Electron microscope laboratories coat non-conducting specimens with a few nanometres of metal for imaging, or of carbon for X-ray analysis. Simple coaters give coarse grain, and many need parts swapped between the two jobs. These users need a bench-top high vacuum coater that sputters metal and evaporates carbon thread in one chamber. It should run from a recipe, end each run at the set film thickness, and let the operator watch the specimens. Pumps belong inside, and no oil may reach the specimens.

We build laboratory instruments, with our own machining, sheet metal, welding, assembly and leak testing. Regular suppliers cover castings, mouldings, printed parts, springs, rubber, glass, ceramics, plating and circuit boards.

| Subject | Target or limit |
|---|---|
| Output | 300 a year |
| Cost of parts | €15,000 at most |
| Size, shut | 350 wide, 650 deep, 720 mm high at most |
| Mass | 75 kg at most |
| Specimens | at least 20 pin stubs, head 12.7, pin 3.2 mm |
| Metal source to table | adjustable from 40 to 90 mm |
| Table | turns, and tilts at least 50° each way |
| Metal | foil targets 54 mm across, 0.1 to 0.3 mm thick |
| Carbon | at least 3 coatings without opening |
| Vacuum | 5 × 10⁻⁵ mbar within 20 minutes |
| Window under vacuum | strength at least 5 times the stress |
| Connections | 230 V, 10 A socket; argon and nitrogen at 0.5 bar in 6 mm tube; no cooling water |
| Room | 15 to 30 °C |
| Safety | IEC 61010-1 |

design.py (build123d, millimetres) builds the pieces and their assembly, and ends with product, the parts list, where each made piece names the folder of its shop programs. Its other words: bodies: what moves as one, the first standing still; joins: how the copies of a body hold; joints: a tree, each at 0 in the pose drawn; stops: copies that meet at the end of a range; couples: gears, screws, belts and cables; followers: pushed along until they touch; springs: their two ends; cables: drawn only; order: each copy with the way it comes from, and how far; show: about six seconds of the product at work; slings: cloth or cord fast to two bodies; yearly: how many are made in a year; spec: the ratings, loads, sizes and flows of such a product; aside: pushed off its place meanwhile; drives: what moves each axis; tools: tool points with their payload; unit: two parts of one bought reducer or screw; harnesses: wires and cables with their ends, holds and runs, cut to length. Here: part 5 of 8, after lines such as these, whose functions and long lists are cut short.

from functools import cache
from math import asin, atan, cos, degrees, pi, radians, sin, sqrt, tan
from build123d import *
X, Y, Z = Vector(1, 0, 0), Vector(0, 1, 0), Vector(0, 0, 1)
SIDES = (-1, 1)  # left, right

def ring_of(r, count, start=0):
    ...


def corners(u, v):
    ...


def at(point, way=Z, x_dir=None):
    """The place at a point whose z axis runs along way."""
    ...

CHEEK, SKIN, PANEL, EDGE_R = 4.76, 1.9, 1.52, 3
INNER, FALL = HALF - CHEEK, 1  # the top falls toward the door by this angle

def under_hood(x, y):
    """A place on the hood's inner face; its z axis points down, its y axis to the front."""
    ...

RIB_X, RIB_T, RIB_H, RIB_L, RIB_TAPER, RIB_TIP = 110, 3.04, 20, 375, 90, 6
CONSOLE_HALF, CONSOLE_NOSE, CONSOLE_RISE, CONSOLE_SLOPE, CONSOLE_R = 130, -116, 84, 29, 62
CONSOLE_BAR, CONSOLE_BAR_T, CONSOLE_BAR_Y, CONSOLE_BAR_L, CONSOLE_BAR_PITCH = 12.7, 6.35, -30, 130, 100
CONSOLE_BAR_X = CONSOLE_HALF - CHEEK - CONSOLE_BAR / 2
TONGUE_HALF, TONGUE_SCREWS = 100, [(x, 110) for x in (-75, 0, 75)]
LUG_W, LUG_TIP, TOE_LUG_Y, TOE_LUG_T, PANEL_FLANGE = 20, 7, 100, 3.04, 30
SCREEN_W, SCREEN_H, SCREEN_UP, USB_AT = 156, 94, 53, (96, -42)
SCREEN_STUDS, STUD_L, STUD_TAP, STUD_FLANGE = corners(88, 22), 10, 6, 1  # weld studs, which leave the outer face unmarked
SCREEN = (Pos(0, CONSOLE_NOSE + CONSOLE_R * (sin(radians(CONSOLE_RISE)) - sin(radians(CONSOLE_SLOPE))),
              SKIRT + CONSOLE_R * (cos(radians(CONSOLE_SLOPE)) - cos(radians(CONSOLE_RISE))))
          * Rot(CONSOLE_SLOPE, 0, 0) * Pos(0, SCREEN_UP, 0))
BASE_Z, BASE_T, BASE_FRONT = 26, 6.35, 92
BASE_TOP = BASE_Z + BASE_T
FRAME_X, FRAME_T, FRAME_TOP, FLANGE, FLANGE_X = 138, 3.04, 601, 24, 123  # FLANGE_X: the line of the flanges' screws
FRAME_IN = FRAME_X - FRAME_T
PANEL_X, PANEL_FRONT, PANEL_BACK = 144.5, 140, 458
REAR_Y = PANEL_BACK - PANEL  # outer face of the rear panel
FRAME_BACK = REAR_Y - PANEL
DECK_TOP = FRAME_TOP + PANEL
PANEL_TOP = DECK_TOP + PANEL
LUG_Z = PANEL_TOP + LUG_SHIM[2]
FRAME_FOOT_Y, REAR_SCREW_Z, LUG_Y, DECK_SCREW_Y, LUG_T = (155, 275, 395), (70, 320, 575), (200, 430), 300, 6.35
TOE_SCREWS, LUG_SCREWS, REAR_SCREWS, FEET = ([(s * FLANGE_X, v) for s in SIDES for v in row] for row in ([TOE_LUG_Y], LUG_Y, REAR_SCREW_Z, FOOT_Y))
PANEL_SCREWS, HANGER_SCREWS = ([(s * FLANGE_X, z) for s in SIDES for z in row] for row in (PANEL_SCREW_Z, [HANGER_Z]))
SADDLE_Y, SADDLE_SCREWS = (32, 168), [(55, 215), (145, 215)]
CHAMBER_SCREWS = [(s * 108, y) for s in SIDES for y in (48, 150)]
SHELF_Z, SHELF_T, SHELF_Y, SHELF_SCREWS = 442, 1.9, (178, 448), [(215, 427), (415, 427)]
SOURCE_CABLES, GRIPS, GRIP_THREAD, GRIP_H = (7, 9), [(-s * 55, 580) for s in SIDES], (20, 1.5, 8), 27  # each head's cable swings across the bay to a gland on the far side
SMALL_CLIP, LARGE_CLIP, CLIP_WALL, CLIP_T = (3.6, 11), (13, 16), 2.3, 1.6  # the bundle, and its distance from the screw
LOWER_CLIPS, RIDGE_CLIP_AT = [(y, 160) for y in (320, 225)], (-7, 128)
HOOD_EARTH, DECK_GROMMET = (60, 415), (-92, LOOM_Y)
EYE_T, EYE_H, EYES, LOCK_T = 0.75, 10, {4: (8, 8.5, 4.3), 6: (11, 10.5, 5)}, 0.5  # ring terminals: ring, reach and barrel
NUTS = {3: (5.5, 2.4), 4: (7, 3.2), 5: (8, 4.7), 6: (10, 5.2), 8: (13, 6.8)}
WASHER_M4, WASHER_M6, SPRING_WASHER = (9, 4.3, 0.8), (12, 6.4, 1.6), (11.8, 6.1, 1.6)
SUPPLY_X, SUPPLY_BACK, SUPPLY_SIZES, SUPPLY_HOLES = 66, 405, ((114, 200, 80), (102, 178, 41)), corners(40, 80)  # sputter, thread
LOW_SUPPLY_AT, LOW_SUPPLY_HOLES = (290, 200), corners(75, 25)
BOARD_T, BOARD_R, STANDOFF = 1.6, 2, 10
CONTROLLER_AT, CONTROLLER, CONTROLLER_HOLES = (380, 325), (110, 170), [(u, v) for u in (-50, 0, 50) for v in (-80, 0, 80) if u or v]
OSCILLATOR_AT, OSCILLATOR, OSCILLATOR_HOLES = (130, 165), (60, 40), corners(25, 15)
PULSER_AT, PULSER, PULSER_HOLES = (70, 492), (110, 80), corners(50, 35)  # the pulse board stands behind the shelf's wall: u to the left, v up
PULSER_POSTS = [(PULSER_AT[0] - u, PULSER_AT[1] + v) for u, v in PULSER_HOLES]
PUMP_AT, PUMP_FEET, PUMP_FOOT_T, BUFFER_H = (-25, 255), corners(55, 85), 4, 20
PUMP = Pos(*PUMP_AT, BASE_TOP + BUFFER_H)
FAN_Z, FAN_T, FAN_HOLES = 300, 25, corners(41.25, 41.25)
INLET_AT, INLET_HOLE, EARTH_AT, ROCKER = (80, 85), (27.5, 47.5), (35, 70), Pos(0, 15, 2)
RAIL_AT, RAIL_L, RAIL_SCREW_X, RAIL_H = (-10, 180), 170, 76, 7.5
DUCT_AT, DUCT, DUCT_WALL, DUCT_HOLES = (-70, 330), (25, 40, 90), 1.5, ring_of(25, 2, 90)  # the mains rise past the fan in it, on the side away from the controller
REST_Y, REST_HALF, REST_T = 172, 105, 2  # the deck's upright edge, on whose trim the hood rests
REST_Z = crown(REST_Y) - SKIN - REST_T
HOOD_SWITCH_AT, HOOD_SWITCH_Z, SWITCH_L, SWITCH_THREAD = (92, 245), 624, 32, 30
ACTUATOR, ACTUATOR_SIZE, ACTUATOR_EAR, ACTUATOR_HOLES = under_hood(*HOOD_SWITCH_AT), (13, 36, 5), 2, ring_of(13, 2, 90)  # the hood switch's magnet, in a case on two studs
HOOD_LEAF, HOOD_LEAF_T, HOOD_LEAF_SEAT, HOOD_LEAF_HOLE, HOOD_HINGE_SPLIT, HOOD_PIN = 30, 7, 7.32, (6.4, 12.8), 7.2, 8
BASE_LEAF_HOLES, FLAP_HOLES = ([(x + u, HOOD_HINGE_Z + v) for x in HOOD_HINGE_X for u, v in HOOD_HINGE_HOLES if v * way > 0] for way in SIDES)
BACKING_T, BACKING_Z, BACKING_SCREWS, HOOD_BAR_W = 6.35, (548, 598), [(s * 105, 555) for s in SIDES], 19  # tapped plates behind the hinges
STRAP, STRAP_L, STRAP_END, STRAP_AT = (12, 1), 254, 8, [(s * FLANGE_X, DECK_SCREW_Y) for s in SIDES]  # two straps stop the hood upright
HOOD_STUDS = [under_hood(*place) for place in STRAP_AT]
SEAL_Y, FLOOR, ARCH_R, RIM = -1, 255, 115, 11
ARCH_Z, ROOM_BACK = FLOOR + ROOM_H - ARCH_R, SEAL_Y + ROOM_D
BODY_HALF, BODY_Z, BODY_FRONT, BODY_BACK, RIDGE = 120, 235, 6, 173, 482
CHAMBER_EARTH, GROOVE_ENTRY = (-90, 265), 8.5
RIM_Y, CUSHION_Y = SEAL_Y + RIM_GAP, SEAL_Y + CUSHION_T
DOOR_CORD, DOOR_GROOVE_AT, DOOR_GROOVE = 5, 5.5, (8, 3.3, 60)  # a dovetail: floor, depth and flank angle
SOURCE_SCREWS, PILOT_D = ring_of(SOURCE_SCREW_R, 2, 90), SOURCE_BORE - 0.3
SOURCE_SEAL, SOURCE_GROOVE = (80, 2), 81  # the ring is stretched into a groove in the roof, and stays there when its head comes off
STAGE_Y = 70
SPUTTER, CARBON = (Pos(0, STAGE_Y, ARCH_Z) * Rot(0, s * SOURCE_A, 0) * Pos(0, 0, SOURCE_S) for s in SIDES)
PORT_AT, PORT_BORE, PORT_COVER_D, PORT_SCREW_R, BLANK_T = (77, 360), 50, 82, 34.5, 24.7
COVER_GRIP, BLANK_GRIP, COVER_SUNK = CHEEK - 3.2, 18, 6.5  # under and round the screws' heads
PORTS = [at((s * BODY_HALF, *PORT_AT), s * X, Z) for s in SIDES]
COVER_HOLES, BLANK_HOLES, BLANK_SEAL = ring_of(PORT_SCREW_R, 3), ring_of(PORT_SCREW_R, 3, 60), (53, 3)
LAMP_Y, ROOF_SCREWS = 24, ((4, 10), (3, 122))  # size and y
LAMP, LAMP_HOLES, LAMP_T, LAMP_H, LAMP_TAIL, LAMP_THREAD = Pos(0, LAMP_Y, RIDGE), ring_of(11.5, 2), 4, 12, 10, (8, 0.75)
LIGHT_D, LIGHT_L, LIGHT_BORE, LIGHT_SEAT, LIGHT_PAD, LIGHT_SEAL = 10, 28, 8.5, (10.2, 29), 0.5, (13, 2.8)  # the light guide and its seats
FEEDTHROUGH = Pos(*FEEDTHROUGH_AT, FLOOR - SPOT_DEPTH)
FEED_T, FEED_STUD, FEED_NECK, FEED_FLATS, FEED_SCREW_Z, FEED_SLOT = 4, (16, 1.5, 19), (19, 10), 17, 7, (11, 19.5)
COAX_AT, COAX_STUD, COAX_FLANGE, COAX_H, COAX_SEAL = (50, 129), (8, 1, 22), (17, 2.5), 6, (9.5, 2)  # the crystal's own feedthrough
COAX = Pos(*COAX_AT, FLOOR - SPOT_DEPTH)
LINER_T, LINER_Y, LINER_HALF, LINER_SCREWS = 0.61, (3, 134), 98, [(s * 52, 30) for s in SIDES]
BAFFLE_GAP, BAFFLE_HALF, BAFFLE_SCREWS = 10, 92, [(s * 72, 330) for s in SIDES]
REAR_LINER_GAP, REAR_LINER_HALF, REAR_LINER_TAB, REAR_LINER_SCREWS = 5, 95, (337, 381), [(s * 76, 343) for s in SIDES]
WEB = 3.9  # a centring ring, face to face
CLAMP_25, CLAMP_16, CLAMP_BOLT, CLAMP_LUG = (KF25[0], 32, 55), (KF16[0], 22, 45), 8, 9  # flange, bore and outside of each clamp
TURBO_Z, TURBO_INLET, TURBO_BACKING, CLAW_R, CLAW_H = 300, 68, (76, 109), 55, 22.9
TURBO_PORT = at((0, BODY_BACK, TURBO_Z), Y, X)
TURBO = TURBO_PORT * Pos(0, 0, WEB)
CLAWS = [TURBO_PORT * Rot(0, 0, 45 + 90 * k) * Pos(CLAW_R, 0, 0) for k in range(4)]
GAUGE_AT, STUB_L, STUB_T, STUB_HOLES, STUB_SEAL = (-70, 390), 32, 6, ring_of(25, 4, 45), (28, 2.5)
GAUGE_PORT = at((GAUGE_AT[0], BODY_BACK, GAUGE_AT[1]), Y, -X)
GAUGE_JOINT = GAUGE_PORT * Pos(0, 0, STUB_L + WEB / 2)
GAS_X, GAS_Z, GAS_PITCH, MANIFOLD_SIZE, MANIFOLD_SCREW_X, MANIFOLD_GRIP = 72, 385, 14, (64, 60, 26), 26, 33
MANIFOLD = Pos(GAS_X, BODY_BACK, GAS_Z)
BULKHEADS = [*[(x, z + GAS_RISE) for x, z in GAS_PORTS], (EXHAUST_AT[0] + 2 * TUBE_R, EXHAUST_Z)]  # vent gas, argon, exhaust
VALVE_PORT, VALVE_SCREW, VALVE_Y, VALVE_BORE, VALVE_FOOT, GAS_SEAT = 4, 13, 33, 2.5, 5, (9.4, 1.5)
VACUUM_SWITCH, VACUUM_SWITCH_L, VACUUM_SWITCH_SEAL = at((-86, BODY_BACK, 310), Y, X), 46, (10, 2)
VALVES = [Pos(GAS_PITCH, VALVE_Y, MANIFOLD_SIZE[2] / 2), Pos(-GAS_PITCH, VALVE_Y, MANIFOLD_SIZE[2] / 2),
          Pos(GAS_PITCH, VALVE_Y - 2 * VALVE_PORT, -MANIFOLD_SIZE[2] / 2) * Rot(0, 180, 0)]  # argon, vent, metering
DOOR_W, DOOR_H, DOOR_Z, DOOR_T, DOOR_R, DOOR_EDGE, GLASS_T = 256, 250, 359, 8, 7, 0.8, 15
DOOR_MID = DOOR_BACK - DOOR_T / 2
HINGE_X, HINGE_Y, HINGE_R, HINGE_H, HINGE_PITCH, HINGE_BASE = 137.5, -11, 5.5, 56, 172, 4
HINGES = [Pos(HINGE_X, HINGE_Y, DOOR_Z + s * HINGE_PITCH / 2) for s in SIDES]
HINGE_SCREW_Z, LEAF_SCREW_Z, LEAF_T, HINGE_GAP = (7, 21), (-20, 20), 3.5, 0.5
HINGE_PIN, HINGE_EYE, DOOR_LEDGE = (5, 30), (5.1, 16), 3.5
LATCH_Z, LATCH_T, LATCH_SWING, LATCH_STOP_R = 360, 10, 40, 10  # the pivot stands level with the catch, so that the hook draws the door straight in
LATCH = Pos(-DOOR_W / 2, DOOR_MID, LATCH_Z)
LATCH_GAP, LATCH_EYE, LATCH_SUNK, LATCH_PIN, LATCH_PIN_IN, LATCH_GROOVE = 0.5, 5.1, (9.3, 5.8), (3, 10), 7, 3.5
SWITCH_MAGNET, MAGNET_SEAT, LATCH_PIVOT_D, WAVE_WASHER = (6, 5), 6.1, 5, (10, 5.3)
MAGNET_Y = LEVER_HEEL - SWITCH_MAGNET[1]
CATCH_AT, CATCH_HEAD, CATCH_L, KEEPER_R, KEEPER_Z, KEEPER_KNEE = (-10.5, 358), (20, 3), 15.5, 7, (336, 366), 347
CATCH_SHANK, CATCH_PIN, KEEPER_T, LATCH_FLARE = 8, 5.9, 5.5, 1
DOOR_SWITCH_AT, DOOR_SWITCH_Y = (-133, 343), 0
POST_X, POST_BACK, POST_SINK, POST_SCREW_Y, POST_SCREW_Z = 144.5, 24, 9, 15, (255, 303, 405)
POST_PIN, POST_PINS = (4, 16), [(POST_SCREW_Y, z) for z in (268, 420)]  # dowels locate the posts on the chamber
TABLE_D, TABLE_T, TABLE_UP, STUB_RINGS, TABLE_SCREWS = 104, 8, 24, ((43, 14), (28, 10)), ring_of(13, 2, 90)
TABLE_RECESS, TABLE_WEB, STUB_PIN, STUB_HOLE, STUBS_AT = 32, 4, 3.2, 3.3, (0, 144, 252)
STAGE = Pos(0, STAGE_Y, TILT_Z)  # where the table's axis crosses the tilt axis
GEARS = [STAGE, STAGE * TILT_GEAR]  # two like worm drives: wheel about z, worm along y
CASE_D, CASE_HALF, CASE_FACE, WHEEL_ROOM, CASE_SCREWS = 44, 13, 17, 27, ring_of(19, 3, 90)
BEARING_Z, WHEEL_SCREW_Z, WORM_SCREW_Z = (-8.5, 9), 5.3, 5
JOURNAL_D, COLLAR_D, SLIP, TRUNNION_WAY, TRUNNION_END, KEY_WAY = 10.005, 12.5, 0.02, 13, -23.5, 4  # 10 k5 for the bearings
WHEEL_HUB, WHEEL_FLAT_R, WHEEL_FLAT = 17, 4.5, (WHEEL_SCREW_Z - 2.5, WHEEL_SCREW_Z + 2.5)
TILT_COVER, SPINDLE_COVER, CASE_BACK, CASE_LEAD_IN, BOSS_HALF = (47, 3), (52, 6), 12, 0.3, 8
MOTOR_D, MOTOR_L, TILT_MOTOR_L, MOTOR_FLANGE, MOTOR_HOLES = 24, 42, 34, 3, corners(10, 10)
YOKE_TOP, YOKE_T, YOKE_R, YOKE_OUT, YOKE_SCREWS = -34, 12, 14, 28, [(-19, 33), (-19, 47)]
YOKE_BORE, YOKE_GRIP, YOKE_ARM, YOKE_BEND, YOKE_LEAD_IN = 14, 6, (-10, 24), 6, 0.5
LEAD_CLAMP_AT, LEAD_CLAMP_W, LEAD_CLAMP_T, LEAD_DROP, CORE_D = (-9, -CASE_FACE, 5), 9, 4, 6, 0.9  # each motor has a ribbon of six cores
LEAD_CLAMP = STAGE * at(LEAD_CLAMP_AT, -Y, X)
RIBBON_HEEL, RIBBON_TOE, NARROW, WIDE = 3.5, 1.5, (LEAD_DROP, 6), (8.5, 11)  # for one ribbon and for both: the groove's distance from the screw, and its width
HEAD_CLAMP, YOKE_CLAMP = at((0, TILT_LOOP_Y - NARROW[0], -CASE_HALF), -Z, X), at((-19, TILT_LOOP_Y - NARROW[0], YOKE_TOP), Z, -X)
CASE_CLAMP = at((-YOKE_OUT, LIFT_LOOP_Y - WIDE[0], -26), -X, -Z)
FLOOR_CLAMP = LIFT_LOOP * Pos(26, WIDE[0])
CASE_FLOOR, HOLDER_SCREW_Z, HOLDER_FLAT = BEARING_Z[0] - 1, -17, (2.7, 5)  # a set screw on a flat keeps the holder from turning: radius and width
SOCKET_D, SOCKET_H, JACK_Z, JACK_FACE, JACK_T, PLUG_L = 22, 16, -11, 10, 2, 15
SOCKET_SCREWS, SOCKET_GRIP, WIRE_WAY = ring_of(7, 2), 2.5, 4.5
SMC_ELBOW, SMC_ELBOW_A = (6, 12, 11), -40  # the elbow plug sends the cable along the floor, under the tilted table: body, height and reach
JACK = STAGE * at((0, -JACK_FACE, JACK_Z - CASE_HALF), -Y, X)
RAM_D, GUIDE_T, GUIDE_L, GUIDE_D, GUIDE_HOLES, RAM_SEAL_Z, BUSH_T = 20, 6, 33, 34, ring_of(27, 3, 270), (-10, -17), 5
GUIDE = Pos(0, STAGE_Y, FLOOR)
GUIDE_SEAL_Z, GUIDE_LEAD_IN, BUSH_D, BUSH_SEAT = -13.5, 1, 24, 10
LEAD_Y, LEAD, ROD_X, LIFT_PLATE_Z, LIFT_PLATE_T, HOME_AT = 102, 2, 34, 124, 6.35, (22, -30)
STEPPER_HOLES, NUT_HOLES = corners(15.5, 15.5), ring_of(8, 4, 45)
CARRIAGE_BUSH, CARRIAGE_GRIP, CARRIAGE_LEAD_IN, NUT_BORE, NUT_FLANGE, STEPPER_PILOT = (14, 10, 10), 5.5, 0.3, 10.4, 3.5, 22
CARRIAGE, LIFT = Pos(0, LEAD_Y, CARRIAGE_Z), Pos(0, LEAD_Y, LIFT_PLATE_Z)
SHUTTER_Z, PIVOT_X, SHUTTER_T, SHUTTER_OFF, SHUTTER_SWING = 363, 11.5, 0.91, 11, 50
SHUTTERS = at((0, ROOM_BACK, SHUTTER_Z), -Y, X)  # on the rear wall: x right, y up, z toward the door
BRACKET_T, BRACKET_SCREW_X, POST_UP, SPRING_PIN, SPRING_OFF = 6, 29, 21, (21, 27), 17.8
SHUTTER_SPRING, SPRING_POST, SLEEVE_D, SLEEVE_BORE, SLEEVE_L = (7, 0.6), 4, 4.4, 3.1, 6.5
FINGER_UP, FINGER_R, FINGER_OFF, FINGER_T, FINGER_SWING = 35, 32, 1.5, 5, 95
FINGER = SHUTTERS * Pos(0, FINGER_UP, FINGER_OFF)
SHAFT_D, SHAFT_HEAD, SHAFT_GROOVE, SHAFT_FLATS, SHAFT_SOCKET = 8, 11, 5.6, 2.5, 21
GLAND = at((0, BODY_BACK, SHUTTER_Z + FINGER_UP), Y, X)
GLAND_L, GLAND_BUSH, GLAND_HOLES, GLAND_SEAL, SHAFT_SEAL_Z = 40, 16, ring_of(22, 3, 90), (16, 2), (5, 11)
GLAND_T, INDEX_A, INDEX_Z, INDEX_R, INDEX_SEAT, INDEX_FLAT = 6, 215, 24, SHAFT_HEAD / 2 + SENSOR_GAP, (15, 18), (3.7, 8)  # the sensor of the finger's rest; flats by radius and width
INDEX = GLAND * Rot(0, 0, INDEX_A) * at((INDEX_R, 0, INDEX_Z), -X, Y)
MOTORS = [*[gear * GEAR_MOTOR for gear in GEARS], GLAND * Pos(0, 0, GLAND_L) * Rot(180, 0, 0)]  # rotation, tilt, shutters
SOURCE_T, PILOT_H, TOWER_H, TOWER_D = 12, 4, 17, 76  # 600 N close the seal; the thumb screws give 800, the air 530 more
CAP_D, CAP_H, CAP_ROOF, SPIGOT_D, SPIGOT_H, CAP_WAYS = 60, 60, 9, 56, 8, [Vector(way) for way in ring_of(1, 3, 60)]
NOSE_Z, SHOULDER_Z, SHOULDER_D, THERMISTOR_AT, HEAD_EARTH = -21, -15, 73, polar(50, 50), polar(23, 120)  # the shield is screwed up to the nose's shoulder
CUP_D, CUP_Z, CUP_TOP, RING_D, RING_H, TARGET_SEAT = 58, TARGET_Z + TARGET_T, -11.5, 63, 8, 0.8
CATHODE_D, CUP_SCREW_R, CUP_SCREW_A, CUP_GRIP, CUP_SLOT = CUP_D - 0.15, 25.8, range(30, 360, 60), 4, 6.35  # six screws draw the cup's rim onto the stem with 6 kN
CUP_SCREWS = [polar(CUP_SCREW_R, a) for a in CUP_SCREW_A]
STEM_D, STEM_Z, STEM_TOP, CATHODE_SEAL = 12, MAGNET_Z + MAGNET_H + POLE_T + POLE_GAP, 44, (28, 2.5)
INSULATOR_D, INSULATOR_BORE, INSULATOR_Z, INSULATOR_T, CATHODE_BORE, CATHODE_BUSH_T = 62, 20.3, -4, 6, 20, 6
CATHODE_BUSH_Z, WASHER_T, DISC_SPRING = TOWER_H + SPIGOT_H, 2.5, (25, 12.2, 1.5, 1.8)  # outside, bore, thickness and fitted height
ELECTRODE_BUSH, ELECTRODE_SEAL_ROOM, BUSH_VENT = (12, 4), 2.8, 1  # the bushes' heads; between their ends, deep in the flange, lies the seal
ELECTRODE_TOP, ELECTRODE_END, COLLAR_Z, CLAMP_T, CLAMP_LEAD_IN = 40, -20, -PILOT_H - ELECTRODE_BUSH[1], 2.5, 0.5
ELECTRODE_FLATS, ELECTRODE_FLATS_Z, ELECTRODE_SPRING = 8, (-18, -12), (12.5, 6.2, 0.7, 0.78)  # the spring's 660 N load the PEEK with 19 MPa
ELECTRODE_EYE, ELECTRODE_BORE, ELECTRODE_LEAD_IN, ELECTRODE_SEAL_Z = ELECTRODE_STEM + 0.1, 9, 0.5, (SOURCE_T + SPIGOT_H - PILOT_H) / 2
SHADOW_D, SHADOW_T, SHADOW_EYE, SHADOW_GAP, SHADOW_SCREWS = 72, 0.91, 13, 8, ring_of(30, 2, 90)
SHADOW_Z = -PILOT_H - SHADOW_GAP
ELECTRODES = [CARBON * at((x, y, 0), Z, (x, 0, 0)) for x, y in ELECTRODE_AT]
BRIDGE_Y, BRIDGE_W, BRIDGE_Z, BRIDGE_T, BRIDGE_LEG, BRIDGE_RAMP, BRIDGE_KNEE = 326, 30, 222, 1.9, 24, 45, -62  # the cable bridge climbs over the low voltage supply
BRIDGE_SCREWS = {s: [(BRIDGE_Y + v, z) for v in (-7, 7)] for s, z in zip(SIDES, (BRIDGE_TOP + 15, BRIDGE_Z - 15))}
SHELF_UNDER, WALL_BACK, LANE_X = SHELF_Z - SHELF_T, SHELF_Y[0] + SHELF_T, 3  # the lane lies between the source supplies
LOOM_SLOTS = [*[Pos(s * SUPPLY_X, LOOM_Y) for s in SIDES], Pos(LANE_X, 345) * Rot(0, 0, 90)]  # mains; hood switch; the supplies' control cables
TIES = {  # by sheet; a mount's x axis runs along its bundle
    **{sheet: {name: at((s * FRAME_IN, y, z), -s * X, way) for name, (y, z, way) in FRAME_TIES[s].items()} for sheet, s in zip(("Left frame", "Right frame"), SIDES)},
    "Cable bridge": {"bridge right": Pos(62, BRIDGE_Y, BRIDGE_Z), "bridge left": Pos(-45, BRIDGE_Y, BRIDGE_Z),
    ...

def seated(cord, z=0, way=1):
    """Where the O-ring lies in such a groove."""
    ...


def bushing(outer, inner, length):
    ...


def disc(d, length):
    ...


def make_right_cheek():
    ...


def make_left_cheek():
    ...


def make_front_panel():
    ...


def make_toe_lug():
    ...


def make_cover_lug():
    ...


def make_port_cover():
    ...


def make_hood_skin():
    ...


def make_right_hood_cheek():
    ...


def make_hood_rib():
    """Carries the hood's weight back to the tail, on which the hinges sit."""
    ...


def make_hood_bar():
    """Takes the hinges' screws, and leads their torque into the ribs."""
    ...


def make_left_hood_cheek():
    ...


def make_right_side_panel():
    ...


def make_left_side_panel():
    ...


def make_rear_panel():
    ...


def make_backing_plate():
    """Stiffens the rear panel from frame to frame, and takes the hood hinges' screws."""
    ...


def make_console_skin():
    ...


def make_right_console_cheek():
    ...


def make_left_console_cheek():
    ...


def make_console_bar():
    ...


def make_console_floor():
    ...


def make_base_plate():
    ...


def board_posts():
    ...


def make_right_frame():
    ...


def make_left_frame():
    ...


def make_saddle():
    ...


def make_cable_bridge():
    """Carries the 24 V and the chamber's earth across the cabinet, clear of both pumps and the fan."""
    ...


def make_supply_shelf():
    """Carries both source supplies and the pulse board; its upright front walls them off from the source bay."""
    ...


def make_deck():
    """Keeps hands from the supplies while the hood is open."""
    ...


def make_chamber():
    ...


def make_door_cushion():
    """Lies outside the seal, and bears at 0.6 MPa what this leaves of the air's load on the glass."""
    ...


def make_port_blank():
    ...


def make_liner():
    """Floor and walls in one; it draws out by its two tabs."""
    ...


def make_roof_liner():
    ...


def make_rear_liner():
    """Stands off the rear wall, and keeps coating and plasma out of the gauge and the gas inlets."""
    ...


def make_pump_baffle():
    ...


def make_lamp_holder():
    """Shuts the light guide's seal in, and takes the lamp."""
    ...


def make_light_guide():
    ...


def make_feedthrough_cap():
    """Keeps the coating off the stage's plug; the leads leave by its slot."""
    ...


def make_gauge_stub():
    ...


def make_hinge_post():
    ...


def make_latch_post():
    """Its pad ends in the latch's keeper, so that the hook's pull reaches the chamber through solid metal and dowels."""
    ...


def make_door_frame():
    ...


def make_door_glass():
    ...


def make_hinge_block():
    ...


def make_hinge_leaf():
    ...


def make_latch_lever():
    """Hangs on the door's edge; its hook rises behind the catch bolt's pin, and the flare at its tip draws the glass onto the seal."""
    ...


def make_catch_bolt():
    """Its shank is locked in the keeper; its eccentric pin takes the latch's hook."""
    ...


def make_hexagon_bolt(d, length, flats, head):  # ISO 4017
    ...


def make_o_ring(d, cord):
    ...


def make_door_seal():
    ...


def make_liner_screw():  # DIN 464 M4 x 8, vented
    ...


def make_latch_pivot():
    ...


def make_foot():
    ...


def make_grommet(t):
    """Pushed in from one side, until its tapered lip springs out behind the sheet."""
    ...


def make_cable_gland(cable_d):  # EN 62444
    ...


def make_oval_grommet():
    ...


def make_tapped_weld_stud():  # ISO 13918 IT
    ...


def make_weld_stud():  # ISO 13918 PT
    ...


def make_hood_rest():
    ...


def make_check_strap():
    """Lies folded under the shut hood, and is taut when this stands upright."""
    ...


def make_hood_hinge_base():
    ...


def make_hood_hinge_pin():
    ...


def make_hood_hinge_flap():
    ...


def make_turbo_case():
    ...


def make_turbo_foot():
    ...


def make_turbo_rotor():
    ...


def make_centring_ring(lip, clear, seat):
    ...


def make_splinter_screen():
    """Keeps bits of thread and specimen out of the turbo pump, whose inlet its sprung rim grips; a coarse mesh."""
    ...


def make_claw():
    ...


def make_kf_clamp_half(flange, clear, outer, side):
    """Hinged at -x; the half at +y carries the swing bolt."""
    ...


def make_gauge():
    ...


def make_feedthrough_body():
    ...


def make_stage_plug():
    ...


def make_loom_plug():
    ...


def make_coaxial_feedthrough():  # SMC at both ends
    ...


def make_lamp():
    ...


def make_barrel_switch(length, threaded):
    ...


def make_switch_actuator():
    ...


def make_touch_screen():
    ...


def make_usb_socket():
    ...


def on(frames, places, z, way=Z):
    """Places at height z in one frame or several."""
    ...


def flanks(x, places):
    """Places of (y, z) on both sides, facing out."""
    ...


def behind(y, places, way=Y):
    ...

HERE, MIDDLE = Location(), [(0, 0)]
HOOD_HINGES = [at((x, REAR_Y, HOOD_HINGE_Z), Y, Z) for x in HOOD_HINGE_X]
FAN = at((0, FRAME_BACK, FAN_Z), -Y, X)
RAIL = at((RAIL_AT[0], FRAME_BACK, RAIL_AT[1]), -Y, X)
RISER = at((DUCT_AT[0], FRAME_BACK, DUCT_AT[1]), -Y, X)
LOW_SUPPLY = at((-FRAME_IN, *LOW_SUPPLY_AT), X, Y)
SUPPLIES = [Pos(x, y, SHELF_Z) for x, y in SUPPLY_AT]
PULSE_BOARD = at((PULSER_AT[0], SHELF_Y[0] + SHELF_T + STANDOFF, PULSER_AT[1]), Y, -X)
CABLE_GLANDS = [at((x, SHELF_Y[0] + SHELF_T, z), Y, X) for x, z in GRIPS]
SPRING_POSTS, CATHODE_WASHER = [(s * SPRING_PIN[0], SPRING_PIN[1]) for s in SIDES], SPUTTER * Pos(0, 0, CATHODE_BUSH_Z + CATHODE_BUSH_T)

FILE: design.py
ROOF_LINER_SCREWS = [at((0, y, ARCH_Z + sqrt((ARCH_R - LINER_T) ** 2 - size ** 2)), -Z) for size, y in ROOF_SCREWS]
BOARD_X = FRAME_IN - STANDOFF
BOARDS = [at((BOARD_X, *place), -X, -Y) for place in (CONTROLLER_AT, OSCILLATOR_AT)]
TABLE = STAGE * Pos(0, 0, TABLE_UP)
THERMISTOR = SPUTTER * Pos(*THERMISTOR_AT, SOURCE_T)
LOW_CLIPS, RIDGE_CLIP = [at((FRAME_IN, y, z), -X, -Z) for y, z in LOWER_CLIPS], at((*RIDGE_CLIP_AT, RIDGE), Z, -X)
BRIDGE_FEET = [at((s * FRAME_IN, y, z), s * X) for s in SIDES for y, z in BRIDGE_SCREWS[s]]
# Earthing points on rear panel, chamber and hood, and the ring terminals on these and on the sources.
BONDS = [at((EARTH_AT[0], FRAME_BACK, EARTH_AT[1]), -Y, X), at((CHAMBER_EARTH[0], BODY_BACK, CHAMBER_EARTH[1]), Y, Z), under_hood(*HOOD_EARTH) * at((0, 0, STUD_FLANGE), Z, Y)]
INLET_EYE, CHAMBER_EYE, HOOD_EYE = BONDS[0] * Pos(0, 0, LOCK_T + NUTS[4][1]), *on(BONDS[1:], MIDDLE, LOCK_T)
RAIL_EYE, CATHODE_EYE = INLET_EYE * Pos(0, 0, EYE_T + NUTS[4][1]) * Rot(0, 0, 90), SPUTTER * Pos(0, 0, STEM_TOP)
HEAD_EYE = SPUTTER * at((*HEAD_EARTH, CATHODE_BUSH_Z), Z, Z.cross(Vector(HEAD_EARTH))) * Rot(0, 0, 10)  # under the cap, from the connector's leading earth contact
COAX_PLUGS, COAX_ELBOW = [JACK, *on(COAX, MIDDLE, JACK_T - COAX_STUD[2], -Z)], COAX * Pos(0, 0, COAX_H - JACK_T) * Rot(0, 0, SMC_ELBOW_A)
RIBBON_CLAMPS = {"head": (STAGE * HEAD_CLAMP, NARROW), "yoke": (STAGE * YOKE_CLAMP, NARROW), "case": (STAGE * CASE_CLAMP, WIDE), "floor": (FLOOR_CLAMP, WIDE)}
ELECTRODE_STACK_Z = SOURCE_T + SPIGOT_H + ELECTRODE_BUSH[1]
ELECTRODE_NUT_Z = ELECTRODE_STACK_Z + WASHER_M6[2] + ELECTRODE_SPRING[3]
ELECTRODE_EYES = [electrode * at((0, 0, ELECTRODE_NUT_Z + NUTS[6][1]), Z, -X) for electrode in ELECTRODES]

# Each set: the piece and its places.
SETS = {
    "frames": ("Cap screw M5x8", on(HERE, [(s * FLANGE_X, y) for s in SIDES for y in FRAME_FOOT_Y], BASE_TOP + FRAME_T)),
    "saddle": ("Button screw M5x8", flanks(FRAME_X, SADDLE_SCREWS)),
    "saddle nuts": ("Clinch nut M5", on(flanks(FRAME_IN, SADDLE_SCREWS), MIDDLE, -FRAME_T, -Z)),
    "shelf": ("Button screw M4x8", flanks(FRAME_X, SHELF_SCREWS)),
    "shelf nuts": ("Clinch nut M4", on(flanks(FRAME_IN, SHELF_SCREWS), MIDDLE, -SHELF_T, -Z)),
    **{f"{side} frame nuts": ("Clinch nut M4", on(HERE, [(s * FLANGE_X, y) for y in (*LUG_Y, DECK_SCREW_Y)], FRAME_TOP - FRAME_T, -Z)
                              + behind(FRAME_BACK - FRAME_T, [(s * FLANGE_X, z) for z in REAR_SCREW_Z], -Y)) for side, s in zip(("left", "right"), SIDES)},
    "foot nuts": ("Nut M8", on(HERE, FEET, BASE_Z, -Z)),
    "pump washers": ("Spring lock washer", on(PUMP, PUMP_FEET, PUMP_FOOT_T)),
    "pump": ("Cap screw M6x12", on(PUMP, PUMP_FEET, PUMP_FOOT_T + SPRING_WASHER[2])),
    "supplies": ("Button screw M4x8", on(SUPPLIES, SUPPLY_HOLES, -SHELF_T, -Z)),
    "low supply": ("Button screw M4x6", on(LOW_SUPPLY, LOW_SUPPLY_HOLES, -FRAME_T, -Z)),
    "standoffs": ("Standoff", [at((FRAME_IN, y, z), -X) for y, z in board_posts()]),
    "standoff screws": ("Button screw M3x6", [at((FRAME_X, y, z), X) for y, z in board_posts()]),
    "boards": ("Button screw M3x6", [at((BOARD_X - BOARD_T, y, z), -X) for y, z in board_posts()]),
    "pulser standoffs": ("Standoff", on(PULSE_BOARD, PULSER_HOLES, -STANDOFF)),
    "pulser standoff screws": ("Button screw M3x6", behind(SHELF_Y[0], PULSER_POSTS, -Y)),
    "pulser": ("Button screw M3x6", on(PULSE_BOARD, PULSER_HOLES, BOARD_T)),
    "hanger washers": ("Toothed lock washer", behind(REAR_Y, HANGER_SCREWS)),
    "hangers": ("Button screw M4x10", behind(REAR_Y + LOCK_T, HANGER_SCREWS)),
    "rear washers": ("Toothed lock washer", behind(PANEL_BACK, PANEL_SCREWS)),  # their teeth earth the painted covers
    "rear": ("Button screw M4x10", behind(PANEL_BACK + LOCK_T, PANEL_SCREWS)),
    "deck washers": ("Washer M4", on(HERE, STRAP_AT, PANEL_TOP + STRAP[1])),
    "deck": ("Button screw M4x10", on(HERE, STRAP_AT, PANEL_TOP + STRAP[1] + WASHER_M4[2])),
    "lug shims": ("Lug shim", on(HERE, LUG_SCREWS, PANEL_TOP)),
    "lug washers": ("Toothed lock washer", on(HERE, LUG_SCREWS, LUG_Z + LUG_T)),
    "lugs": ("Cap screw M4x20", on(HERE, LUG_SCREWS, LUG_Z + LUG_T + LOCK_T)),
    "toes": ("Button screw M4x8", on(HERE, TOE_SCREWS, BASE_Z - TOE_LUG_T, -Z)),
    "fan": ("Button screw M4x35", on(FAN, FAN_HOLES, -PANEL, -Z)),
    "fan nuts": ("Lock nut M4", on(FAN, FAN_HOLES, FAN_T)),
    "rail": ("Button screw M4x8", on(RAIL, ring_of(RAIL_SCREW_X, 2), -PANEL, -Z)),
    "rail nuts": ("Nut M4", on(RAIL, ring_of(RAIL_SCREW_X, 2), 1)),
    "ducts": ("Button screw M4x8", on(RISER, DUCT_HOLES, -PANEL, -Z)),
    "duct washers": ("Washer M4", on(RISER, DUCT_HOLES, DUCT_WALL)),
    "duct nuts": ("Nut M4", on(RISER, DUCT_HOLES, DUCT_WALL + WASHER_M4[2])),
    "earth": ("Earth stud", behind(REAR_Y, [EARTH_AT])),
    "earth nut": ("Nut M4", on(BONDS[0], MIDDLE, LOCK_T)),
    **{f"{name} washer": ("Toothed lock washer", [bond]) for name, bond in zip(("inlet", "chamber", "hood"), BONDS)},
    **{f"{name} eye": ("Ring terminal M4", [eye]) for name, eye in (("inlet", INLET_EYE), ("rail", RAIL_EYE), ("chamber", CHAMBER_EYE), ("hood", HOOD_EYE), ("cathode", CATHODE_EYE))},
    **{f"{name} eye nut": ("Nut M4", on(eye, MIDDLE, EYE_T)) for name, eye in (("inlet", INLET_EYE), ("rail", RAIL_EYE), ("hood", HOOD_EYE))},
    **{f"{name} eye screw": ("Button screw M4x8", on(eye, MIDDLE, EYE_T)) for name, eye in (("chamber", CHAMBER_EYE), ("cathode", CATHODE_EYE))},
    "head washer": ("Toothed lock washer", on(HEAD_EYE, MIDDLE, EYE_T)),  # over the eye, so that its teeth spare the nickel
    "head eye": ("Ring terminal M4", [HEAD_EYE]),
    "head eye screw": ("Button screw M4x8", on(HEAD_EYE, MIDDLE, EYE_T + LOCK_T)),
    "low clips": ("Large cable clip", LOW_CLIPS),
    "low clip screws": ("Button screw M5x10", on(LOW_CLIPS, MIDDLE, -FRAME_T, -Z)),
    "low clip nuts": ("Nut M5", on(LOW_CLIPS, MIDDLE, CLIP_T)),
    "ridge clip": ("Small cable clip", [RIDGE_CLIP]),
    "ridge clip screw": ("Button screw M5x10", on(RIDGE_CLIP, MIDDLE, CLIP_T)),
    **{f"{sheet} ties": ("Tie mount", list(places.values())) for sheet, places in TIES.items()},
    "backing": ("Button screw M4x8", behind(REAR_Y, BACKING_SCREWS)),
    "hinge bases": ("Countersunk screw M6x16", behind(REAR_Y + HOOD_LEAF_SEAT, BASE_LEAF_HOLES)),
    "hinge flaps": ("Countersunk screw M6x16", behind(REAR_Y + HOOD_LEAF_SEAT, FLAP_HOLES)),
    "strap washers": ("Washer M4", on(HOOD_STUDS, MIDDLE, STUD_FLANGE + STRAP[1])),
    "strap nuts": ("Lock nut M4", on(HOOD_STUDS, MIDDLE, STUD_FLANGE + STRAP[1] + WASHER_M4[2])),
    "screen": ("Button screw M3x6", on(SCREEN, SCREEN_STUDS, -SKIN - STUD_L - 1.5, -Z)),
    "console": ("Button screw M4x8", on(Pos(0, CONSOLE_BAR_Y, 0), corners(CONSOLE_BAR_X, CONSOLE_BAR_PITCH / 2), BASE_Z - FRAME_T, -Z)),
    "tongue": ("Button screw M4x8", on(HERE, TONGUE_SCREWS, BASE_Z - FRAME_T, -Z)),
    "chamber": ("Cap screw M6x16", on(HERE, CHAMBER_SCREWS, BODY_Z - FRAME_T, -Z)),
    "post pins": ("Post pin", flanks(BODY_HALF - POST_PIN[1] / 2, POST_PINS)),
    "posts": ("Cap screw M5x25", flanks(POST_X - POST_SINK, [(POST_SCREW_Y, z) for z in POST_SCREW_Z])),
    "blanks": ("Cap screw M4x25", on(PORTS, BLANK_HOLES, BLANK_GRIP)),
    "blank seals": ("O-ring 53x3", [port * seated(3) for port in PORTS]),
    "port covers": ("Cover screw", on(PORTS, COVER_HOLES, BLANK_T + COVER_GRIP)),
    "gauge stub": ("Cap screw M4x12", on(GAUGE_PORT, STUB_HOLES, STUB_T)),
    "gauge stub seal": ("O-ring 28x2.5", [GAUGE_PORT * seated(2.5)]),
    "manifold": ("Cap screw M4x40", behind(BODY_BACK + MANIFOLD_GRIP, [(GAS_X + s * MANIFOLD_SCREW_X, GAS_Z) for s in SIDES])),
    "manifold seals": ("O-ring 5x2", [MANIFOLD * at((s * GAS_PITCH, 0, 0), Y) * seated(2) for s in SIDES]),
    "valve seals": ("O-ring 3x1", [port * seated(1) for port in on([MANIFOLD * valve for valve in VALVES], ring_of(VALVE_PORT, 2, 90), 0)]),
    "upper valves": ("Cap screw M3x10", on([MANIFOLD * valve for valve in VALVES[:2]], ring_of(VALVE_SCREW, 2, 90), VALVE_FOOT)),
    "lower valve": ("Cap screw M3x10", on(MANIFOLD * VALVES[2], ring_of(VALVE_SCREW, 2, 90), VALVE_FOOT)),
    "lamp seal": ("O-ring 9.5x2", on(LAMP, MIDDLE, -LIGHT_SEAL[1] / 2)),
    "lamp holder": ("Cap screw M3x10", on(LAMP, LAMP_HOLES, LAMP_T)),
    "feedthrough seal": ("O-ring 18x2", [FEEDTHROUGH * seated(2)]),
    "coax seal": ("O-ring 9.5x2", [COAX * seated(COAX_SEAL[1])]),
    "vacuum switch seal": ("O-ring 10x2", [VACUUM_SWITCH * seated(VACUUM_SWITCH_SEAL[1])]),
    "feedthrough cap": ("Set screw M3x4", [FEEDTHROUGH * at((0, -FEED_FLATS / 2 - 4, FEED_SCREW_Z), -Y)]),
    "liner": ("Vented button screw M3x6", on(HERE, LINER_SCREWS, FLOOR + LINER_T)),
    "roof liner": ("Vented button screw M3x6", ROOF_LINER_SCREWS[1:]),
    "rear liner": ("Vented cap screw M3x10", behind(ROOM_BACK - REAR_LINER_GAP - LINER_T, REAR_LINER_SCREWS, -Y)),
    "baffle": ("Vented cap screw M3x16", behind(ROOM_BACK - BAFFLE_GAP - LINER_T, BAFFLE_SCREWS, -Y)),
    "hinge blocks": ("Countersunk screw M4x16", behind(-HINGE_BASE, [(HINGE_X, hinge.position.Z + z) for hinge in HINGES for z in HINGE_SCREW_Z], -Y)),
    "hinge leaves": ("Cap screw M3x10", [at((DOOR_W / 2 + LEAF_T, DOOR_MID, hinge.position.Z + z), X) for hinge in HINGES for z in LEAF_SCREW_Z]),
    "catch bolt": ("Set screw M3x4", [Pos(KEEPER_T / 2 - POST_X, CATCH_AT[0], KEEPER_Z[1] - SLIP)]),
    "guide": ("Vented cap screw M4x12", on(GUIDE, GUIDE_HOLES, GUIDE_T)),
    "guide seal": ("O-ring 29.5x2.5", [GUIDE * Pos(0, 0, GUIDE_SEAL_Z)]),
    "ram seals": ("O-ring 19.5x2.5", [GUIDE * Pos(0, 0, z) for z in RAM_SEAL_Z]),
    "ram": ("Cap screw M6x16", on(CARRIAGE, [(0, STAGE_Y - LEAD_Y)], -CARRIAGE_GRIP, -Z)),
    "lift nut": ("Cap screw M3x10", on(CARRIAGE, NUT_HOLES, NUT_FLANGE)),
    "lift motor": ("Cap screw M3x10", on(LIFT, STEPPER_HOLES, LIFT_PLATE_T)),
    "lift plate": ("Cap screw M5x16", on(LIFT, ring_of(ROD_X, 2), 0, -Z)),
    "yoke": ("Cap screw M4x20", [STAGE * at((0, -YOKE_R, YOKE_TOP - YOKE_T / 2), -Y)]),
    "tilt case": ("Vented cap screw M4x12", on(STAGE, YOKE_SCREWS, YOKE_TOP - YOKE_GRIP, -Z)),
    "spindle cover": ("Vented cap screw M3x8", on(GEARS[0], CASE_SCREWS, CASE_HALF + TILT_COVER[1])),
    "tilt cover": ("Vented countersunk screw M3x8", on(GEARS[1], CASE_SCREWS, CASE_HALF + TILT_COVER[1])),
    "table": ("Cap screw M3x8", on(TABLE, TABLE_SCREWS, TABLE_WEB)),
    "socket": ("Cap screw M2x6", on(STAGE, SOCKET_SCREWS, -CASE_HALF - SOCKET_GRIP, -Z)),
    "holder": ("Set screw M3x4", [STAGE * at((0, -HOLDER_FLAT[0] - 4, HOLDER_SCREW_Z), -Y)]),
    **{f"{name} clamp": ("Wide ribbon clamp" if size == WIDE else "Narrow ribbon clamp", [place]) for name, (place, size) in RIBBON_CLAMPS.items()},
    **{f"{name} clamp screw": ("Vented cap screw M3x10", on(place, MIDDLE, LEAD_CLAMP_T)) for name, (place, _) in RIBBON_CLAMPS.items()},
    "lead clamp": ("Lead clamp screw", on(LEAD_CLAMP, MIDDLE, LEAD_CLAMP_T)),
    **{f"motor {k}": ("Vented cap screw M2x6" if k < 3 else "Cap screw M2x6", on(motor, MOTOR_HOLES, -MOTOR_FLANGE, -Z)) for k, motor in enumerate(MOTORS, 1)},
    **{f"motor shaft {k}": ("Set screw M3x4", [motor * at((SHAFT_HEAD / 2, 0, WORM_SCREW_Z), X)]) for k, motor in enumerate(MOTORS, 1)},
    **{f"wheel {k}": ("Set screw M3x4", [gear * at((-WHEEL_HUB / 2, 0, WHEEL_SCREW_Z), -X)]) for k, gear in enumerate(GEARS, 1)},
    "bracket": ("Vented cap screw M4x12", on(SHUTTERS, ring_of(BRACKET_SCREW_X, 2), BRACKET_T)),
    "finger": ("Vented cap screw M3x8", on(FINGER, MIDDLE, FINGER_T)),
    **{f"sleeve {k}": ("Cap screw M3x10", on(SHUTTERS, [post], SHUTTER_OFF + SHUTTER_T + SLEEVE_L)) for k, post in enumerate(SPRING_POSTS, 1)},
    **{f"sleeve nut {k}": ("Nut M3", on(SHUTTERS, [post], SHUTTER_OFF, -Z)) for k, post in enumerate(SPRING_POSTS, 1)},
    "gland": ("Cap screw M4x12", on(GLAND, GLAND_HOLES, GLAND_T)),
    "gland seal": ("O-ring 16x2", [GLAND * seated(2)]),
    "shaft seals": ("O-ring 5.3x1.5", [GLAND * Pos(0, 0, z) for z in SHAFT_SEAL_Z]),
    "sputter head": ("Thumb screw", on(SPUTTER, SOURCE_SCREWS, SOURCE_T)),
    "carbon head": ("Thumb screw", on(CARBON, SOURCE_SCREWS, SOURCE_T)),
    "sputter seal": ("O-ring 80x2", [SPUTTER * seated(SOURCE_SEAL[1], way=-1)]),
    "carbon seal": ("O-ring 80x2", [CARBON * seated(SOURCE_SEAL[1], way=-1)]),
    "roof inserts": ("Wire insert M5", on([SPUTTER, CARBON], SOURCE_SCREWS, 0)),
    **{f"{name} cap": ("Button screw M3x8", [head * at(way * CAP_D / 2 + Z * (z + SPIGOT_H / 2), way) for way in CAP_WAYS])
       for name, head, z in (("sputter", SPUTTER, TOWER_H), ("carbon", CARBON, SOURCE_T))},
    "cup": ("Vented cap screw M3x10", on(SPUTTER, CUP_SCREWS, CUP_TOP + CUP_GRIP)),
    "stem seal": ("O-ring 28x2.5", [SPUTTER * seated(CATHODE_SEAL[1], INSULATOR_Z, -1)]),
    "insulator seal": ("O-ring 28x2.5", [SPUTTER * seated(CATHODE_SEAL[1], INSULATOR_Z + INSULATOR_T)]),
    "cathode nut": ("Thin nut M12", on(CATHODE_WASHER, MIDDLE, WASHER_T + DISC_SPRING[3])),
    "electrode seals": ("O-ring 6x2", on(ELECTRODES, MIDDLE, ELECTRODE_SEAL_Z)),
    "electrode inserts": ("Wire insert M3", on(ELECTRODES, MIDDLE, ELECTRODE_END, -Z)),
    "shield inserts": ("Wire insert M3", on(CARBON, SHADOW_SCREWS, -PILOT_H, -Z)),

    "shield": ("Vented cap screw M3x16", on(CARBON, SHADOW_SCREWS, SHADOW_Z - SHADOW_T, -Z)),
    "electrode washers": ("Washer M6", on(ELECTRODES, MIDDLE, ELECTRODE_STACK_Z)),
    "electrode springs": ("Electrode disc spring", on(ELECTRODES, MIDDLE, ELECTRODE_STACK_Z + WASHER_M6[2])),
    "electrode nuts": ("Nut M6", on(ELECTRODES, MIDDLE, ELECTRODE_NUT_Z)),
    "electrode eyes": ("Ring terminal M6", ELECTRODE_EYES),
    "electrode eye nuts": ("Nut M6", on(ELECTRODE_EYES, MIDDLE, EYE_T)),
    "thread clamps": ("Thread clamp screw", on(ELECTRODES, MIDDLE, ELECTRODE_END - CLAMP_T, -Z)),
    "cable gland nuts": ("Cable gland nut", [place * Pos(0, 0, -SHELF_T) * Rot(180, 0, 0) for place in CABLE_GLANDS]),
    "actuator washers": ("Washer M4", on(ACTUATOR, ACTUATOR_HOLES, STUD_FLANGE + ACTUATOR_EAR)),
    "actuator nuts": ("Lock nut M4", on(ACTUATOR, ACTUATOR_HOLES, STUD_FLANGE + ACTUATOR_EAR + WASHER_M4[2])),
    "bulkhead nuts": ("Panel nut", behind(FRAME_BACK, BULKHEADS, -Y)),
    "upper switch nut": ("Thin nut M8x1", on(HERE, [HOOD_SWITCH_AT], DECK_TOP)),
    "home sensor nut": ("Thin nut M8x1", on(LIFT, [HOME_AT], 0, -Z)),
    "lower switch nut": ("Thin nut M8x1", on(HERE, [HOOD_SWITCH_AT], FRAME_TOP, -Z)),
    "index sensor nut": ("Thin nut M8x1", on(INDEX, MIDDLE, INDEX_R - INDEX_SEAT[0], -Z)),
    "door switch nut": ("Thin nut M8x1", behind(POST_BACK, [DOOR_SWITCH_AT])),
    **{f"{side} bridge": ("Button screw M4x8", on(feet, MIDDLE, FRAME_T)) for side, feet in (("left", BRIDGE_FEET[:2]), ("right", BRIDGE_FEET[2:]))},
    "bridge nuts": ("Clinch nut M4", on(BRIDGE_FEET, MIDDLE, -BRIDGE_T, -Z)),
}


def each(places, shape):
    return [place * shape for place in places]


def fitted(piece, shape):
    """All copies of a piece that the sets name."""
    return each([place for name, places in SETS.values() if name == piece for place in places], shape)


def named(*wanted):
    """The names of the copies in these sets."""
    names, count = [], {}
    for key, (piece, places) in SETS.items():
        first = count.get(piece, 0)
        count[piece] = first + len(places)
        if key in wanted:
            names += [f"{piece}-{k + 1}" for k in range(first, count[piece])]
    return names


def copies(piece, count):
    return [f"{piece}-{k + 1}" for k in range(count)]


if __name__ == "__main__":
    assembly = Compound(children=[
        Pos(0, 0, BASE_Z) * make_base_plate(),  # Base plate-1
        *each(on(HERE, FEET, 0), make_foot()),  # Foot
        Pos(-FRAME_X, 0, 0) * make_left_frame(),  # Left frame-1
        Pos(FRAME_X, 0, 0) * make_right_frame(),  # Right frame-1
        Pos(0, 0, BODY_Z) * make_saddle(),  # Saddle-1
        Pos(0, BRIDGE_Y, 0) * make_cable_bridge(),  # Cable bridge-1
        Pos(0, 0, SHELF_Z) * make_supply_shelf(),  # Supply shelf-1
        CABLE_GLANDS[0] * make_cable_gland(SOURCE_CABLES[0]),  # High voltage cable gland-1
        CABLE_GLANDS[1] * make_cable_gland(SOURCE_CABLES[1]),  # Thread cable gland-1
        at((*DECK_GROMMET, DECK_TOP), -Z) * make_grommet(PANEL),  # Deck grommet-1
        *each([Pos(0, 0, SHELF_UNDER) * place for place in LOOM_SLOTS], make_oval_grommet()),  # Oval grommet
        Pos(0, 0, FRAME_TOP) * make_deck(),  # Deck-1
        Pos(0, REST_Y, REST_Z) * make_hood_rest(),  # Hood rest-1
        Pos(0, REAR_Y, 0) * make_rear_panel(),  # Rear panel-1
        Pos(0, FRAME_BACK, 0) * make_backing_plate(),  # Backing plate-1
        Pos(-PANEL_X, 0, 0) * make_left_side_panel(),  # Left side panel-1
        Pos(PANEL_X, 0, 0) * make_right_side_panel(),  # Right side panel-1
        HERE * make_front_panel(),  # Front panel-1
        Pos(-INNER, 0, 0) * make_left_cheek(),  # Left cheek-1
        Pos(INNER, 0, 0) * make_right_cheek(),  # Right cheek-1
        *each([at((x, y, LUG_Z), Z, x * X) for x, y in LUG_SCREWS], make_cover_lug()),  # Cover lug
        *each([at((x, y, BASE_Z - TOE_LUG_T), Z, x * X) for x, y in TOE_SCREWS], make_toe_lug()),  # Toe lug
        *each([port * Pos(0, 0, BLANK_T) for port in PORTS], make_port_cover()),  # Port cover
        HERE * make_hood_skin(),  # Hood skin-1
        Pos(-INNER, 0, 0) * make_left_hood_cheek(),  # Left hood cheek-1
        Pos(INNER, 0, 0) * make_right_hood_cheek(),  # Right hood cheek-1
        *each([under_hood(s * RIB_X, REAR_Y - SKIN * (1 + sin(radians(FALL)))) for s in SIDES], make_hood_rib()),  # Hood rib
        Pos(0, REAR_Y - SKIN, 0) * make_hood_bar(),  # Hood bar-1
        BONDS[2] * Pos(0, 0, -STUD_FLANGE) * make_weld_stud(),  # Hood earth stud-1
        *each(HOOD_STUDS, make_weld_stud()),  # Strap stud
        *each(on(HERE, STRAP_AT, PANEL_TOP), make_check_strap()),  # Check strap
        *each(HOOD_HINGES, make_hood_hinge_base()),  # Hood hinge base
        *each(HOOD_HINGES, make_hood_hinge_pin()),  # Hood hinge pin
        *each(HOOD_HINGES, make_hood_hinge_flap()),  # Hood hinge flap
        HERE * make_console_skin(),  # Console skin-1
        Pos(CHEEK - CONSOLE_HALF, 0, 0) * make_left_console_cheek(),  # Left console cheek-1
        Pos(CONSOLE_HALF - CHEEK, 0, 0) * make_right_console_cheek(),  # Right console cheek-1
        *each([Pos(s * CONSOLE_BAR_X, CONSOLE_BAR_Y, BASE_Z) for s in SIDES], make_console_bar()),  # Console bar
        *each(on(SCREEN, SCREEN_STUDS, -SKIN, -Z), make_tapped_weld_stud()),  # Screen stud
        Pos(0, 0, BASE_Z) * make_console_floor(),  # Console floor-1
        SCREEN * make_touch_screen(),  # Touch screen-1
        SCREEN * Pos(*USB_AT, 0) * make_usb_socket(),  # USB socket-1

        HERE * make_chamber(),  # Chamber-1
        at((0, (SEAL_Y + RIM_Y + DOOR_GROOVE[1]) / 2, 0), -Y, X) * make_door_seal(),  # Door seal-1
        at((0, CUSHION_Y, 0), -Y, X) * make_door_cushion(),  # Door cushion-1
        *each(PORTS, make_port_blank()),  # Port blank
        Pos(0, 0, FLOOR) * make_liner(),  # Liner-1
        Pos(0, 0, ARCH_Z) * make_roof_liner(),  # Roof liner-1
        Pos(0, ROOM_BACK - BAFFLE_GAP, 0) * make_pump_baffle(),  # Pump baffle-1
        *each(behind(ROOM_BACK, BAFFLE_SCREWS, -Y), bushing(6, 3.2, BAFFLE_GAP)),  # Baffle spacer
        Pos(0, ROOM_BACK - REAR_LINER_GAP, 0) * make_rear_liner(),  # Rear liner-1
        *each(behind(ROOM_BACK, REAR_LINER_SCREWS, -Y), bushing(6, 3.2, REAR_LINER_GAP)),  # Liner spacer
        ROOF_LINER_SCREWS[0] * make_liner_screw(),  # Liner screw-1
        LAMP * Pos(0, 0, -LIGHT_SEAT[1]) * bushing(LIGHT_D, LIGHT_BORE, LIGHT_PAD),  # Light guide washer-1
        LAMP * Pos(0, 0, LIGHT_PAD - LIGHT_SEAT[1]) * make_light_guide(),  # Light guide-1
        LAMP * make_lamp_holder(),  # Lamp holder-1
        LAMP * Pos(0, 0, LAMP_H) * make_lamp(),  # Chamber lamp-1
        FEEDTHROUGH * make_feedthrough_body(),  # Feedthrough body-1
        FEEDTHROUGH * make_stage_plug(),  # Stage plug-1
        FEEDTHROUGH * make_loom_plug(),  # Loom plug-1
        COAX * make_coaxial_feedthrough(),  # Coaxial feedthrough-1
        FEEDTHROUGH * make_feedthrough_cap(),  # Feedthrough cap-1
        HERE * make_hinge_post(),  # Hinge post-1
        HERE * make_latch_post(),  # Latch post-1
        Pos(0, DOOR_MID, DOOR_Z) * make_door_frame(),  # Door frame-1
        at((0, SEAL_Y, DOOR_Z), -Y, X) * make_door_glass(),  # Door glass-1
        *each(HINGES, make_hinge_block()),  # Hinge block
        *each(on(HINGES, MIDDLE, -HINGE_PIN[1] / 2), disc(*HINGE_PIN)),  # Hinge pin
        *each(on(HINGES, MIDDLE, -HINGE_GAP / 2), bushing(10, 5.1, HINGE_GAP)),  # Hinge washer
        *each(HINGES, make_hinge_leaf()),  # Hinge leaf
        LATCH * make_latch_lever(),  # Latch lever-1
        LATCH * at((0, 0, 0), -X) * make_latch_pivot(),  # Latch pivot-1
        LATCH * at((0, 0, 0), -X) * bushing(*WAVE_WASHER, LATCH_GAP),  # Latch washer-1
        LATCH * at((LATCH_PIN_IN - LATCH_PIN[1], 0, -LATCH_STOP_R), X) * disc(*LATCH_PIN),  # Latch stop pin-1
        at((-POST_X, *CATCH_AT), -X, Z) * make_catch_bolt(),  # Catch bolt-1
        *each(behind(DOOR_MID + MAGNET_Y, [DOOR_SWITCH_AT]), disc(*SWITCH_MAGNET)),  # Interlock magnet
        *each([ACTUATOR * Pos(*hole) for hole in ACTUATOR_HOLES], make_weld_stud()),  # Actuator stud
        ACTUATOR * Pos(0, 0, STUD_FLANGE) * make_switch_actuator(),  # Hood actuator-1
        *each([*behind(DOOR_SWITCH_Y, [DOOR_SWITCH_AT], -Y), Pos(*HOOD_SWITCH_AT, HOOD_SWITCH_Z)], make_barrel_switch(SWITCH_L, SWITCH_THREAD)),  # Interlock switch

        TURBO * make_turbo_case(),  # Turbo pump case-1
        TURBO * make_turbo_foot(),  # Turbo pump foot-1
        TURBO * make_turbo_rotor(),  # Turbo pump rotor-1
        TURBO_PORT * Pos(0, 0, WEB / 2) * make_centring_ring(69.9, 67, 75.6),  # Centring ring ISO63-1
        TURBO_PORT * Pos(0, 0, WEB / 2) * make_o_ring(75.6, 5.3),  # Centring seal ISO63-1
        TURBO_PORT * bushing(92, 86.2, WEB),  # Outer ring ISO63-1
        TURBO * Pos(0, 0, 5) * make_splinter_screen(),  # Splinter screen-1
        *each(CLAWS, make_claw()),  # Claw
        *each(on(CLAWS, MIDDLE, CLAW_H), make_hexagon_bolt(8, 35, 13, 5.3)),  # Claw bolt
        GAUGE_PORT * make_gauge_stub(),  # Gauge stub-1
        GAUGE_JOINT * make_centring_ring(26, 24, 28),  # Centring ring KF25-1
        GAUGE_JOINT * make_o_ring(28, 5),  # Centring seal KF25-1
        GAUGE_JOINT * make_kf_clamp_half(*CLAMP_25, 1),  # Clamp KF25 bolt half-1
        GAUGE_JOINT * make_kf_clamp_half(*CLAMP_25, -1),  # Clamp KF25 nut half-1
        GAUGE_JOINT * Pos(0, 0, WEB / 2) * make_gauge(),  # Vacuum gauge-1
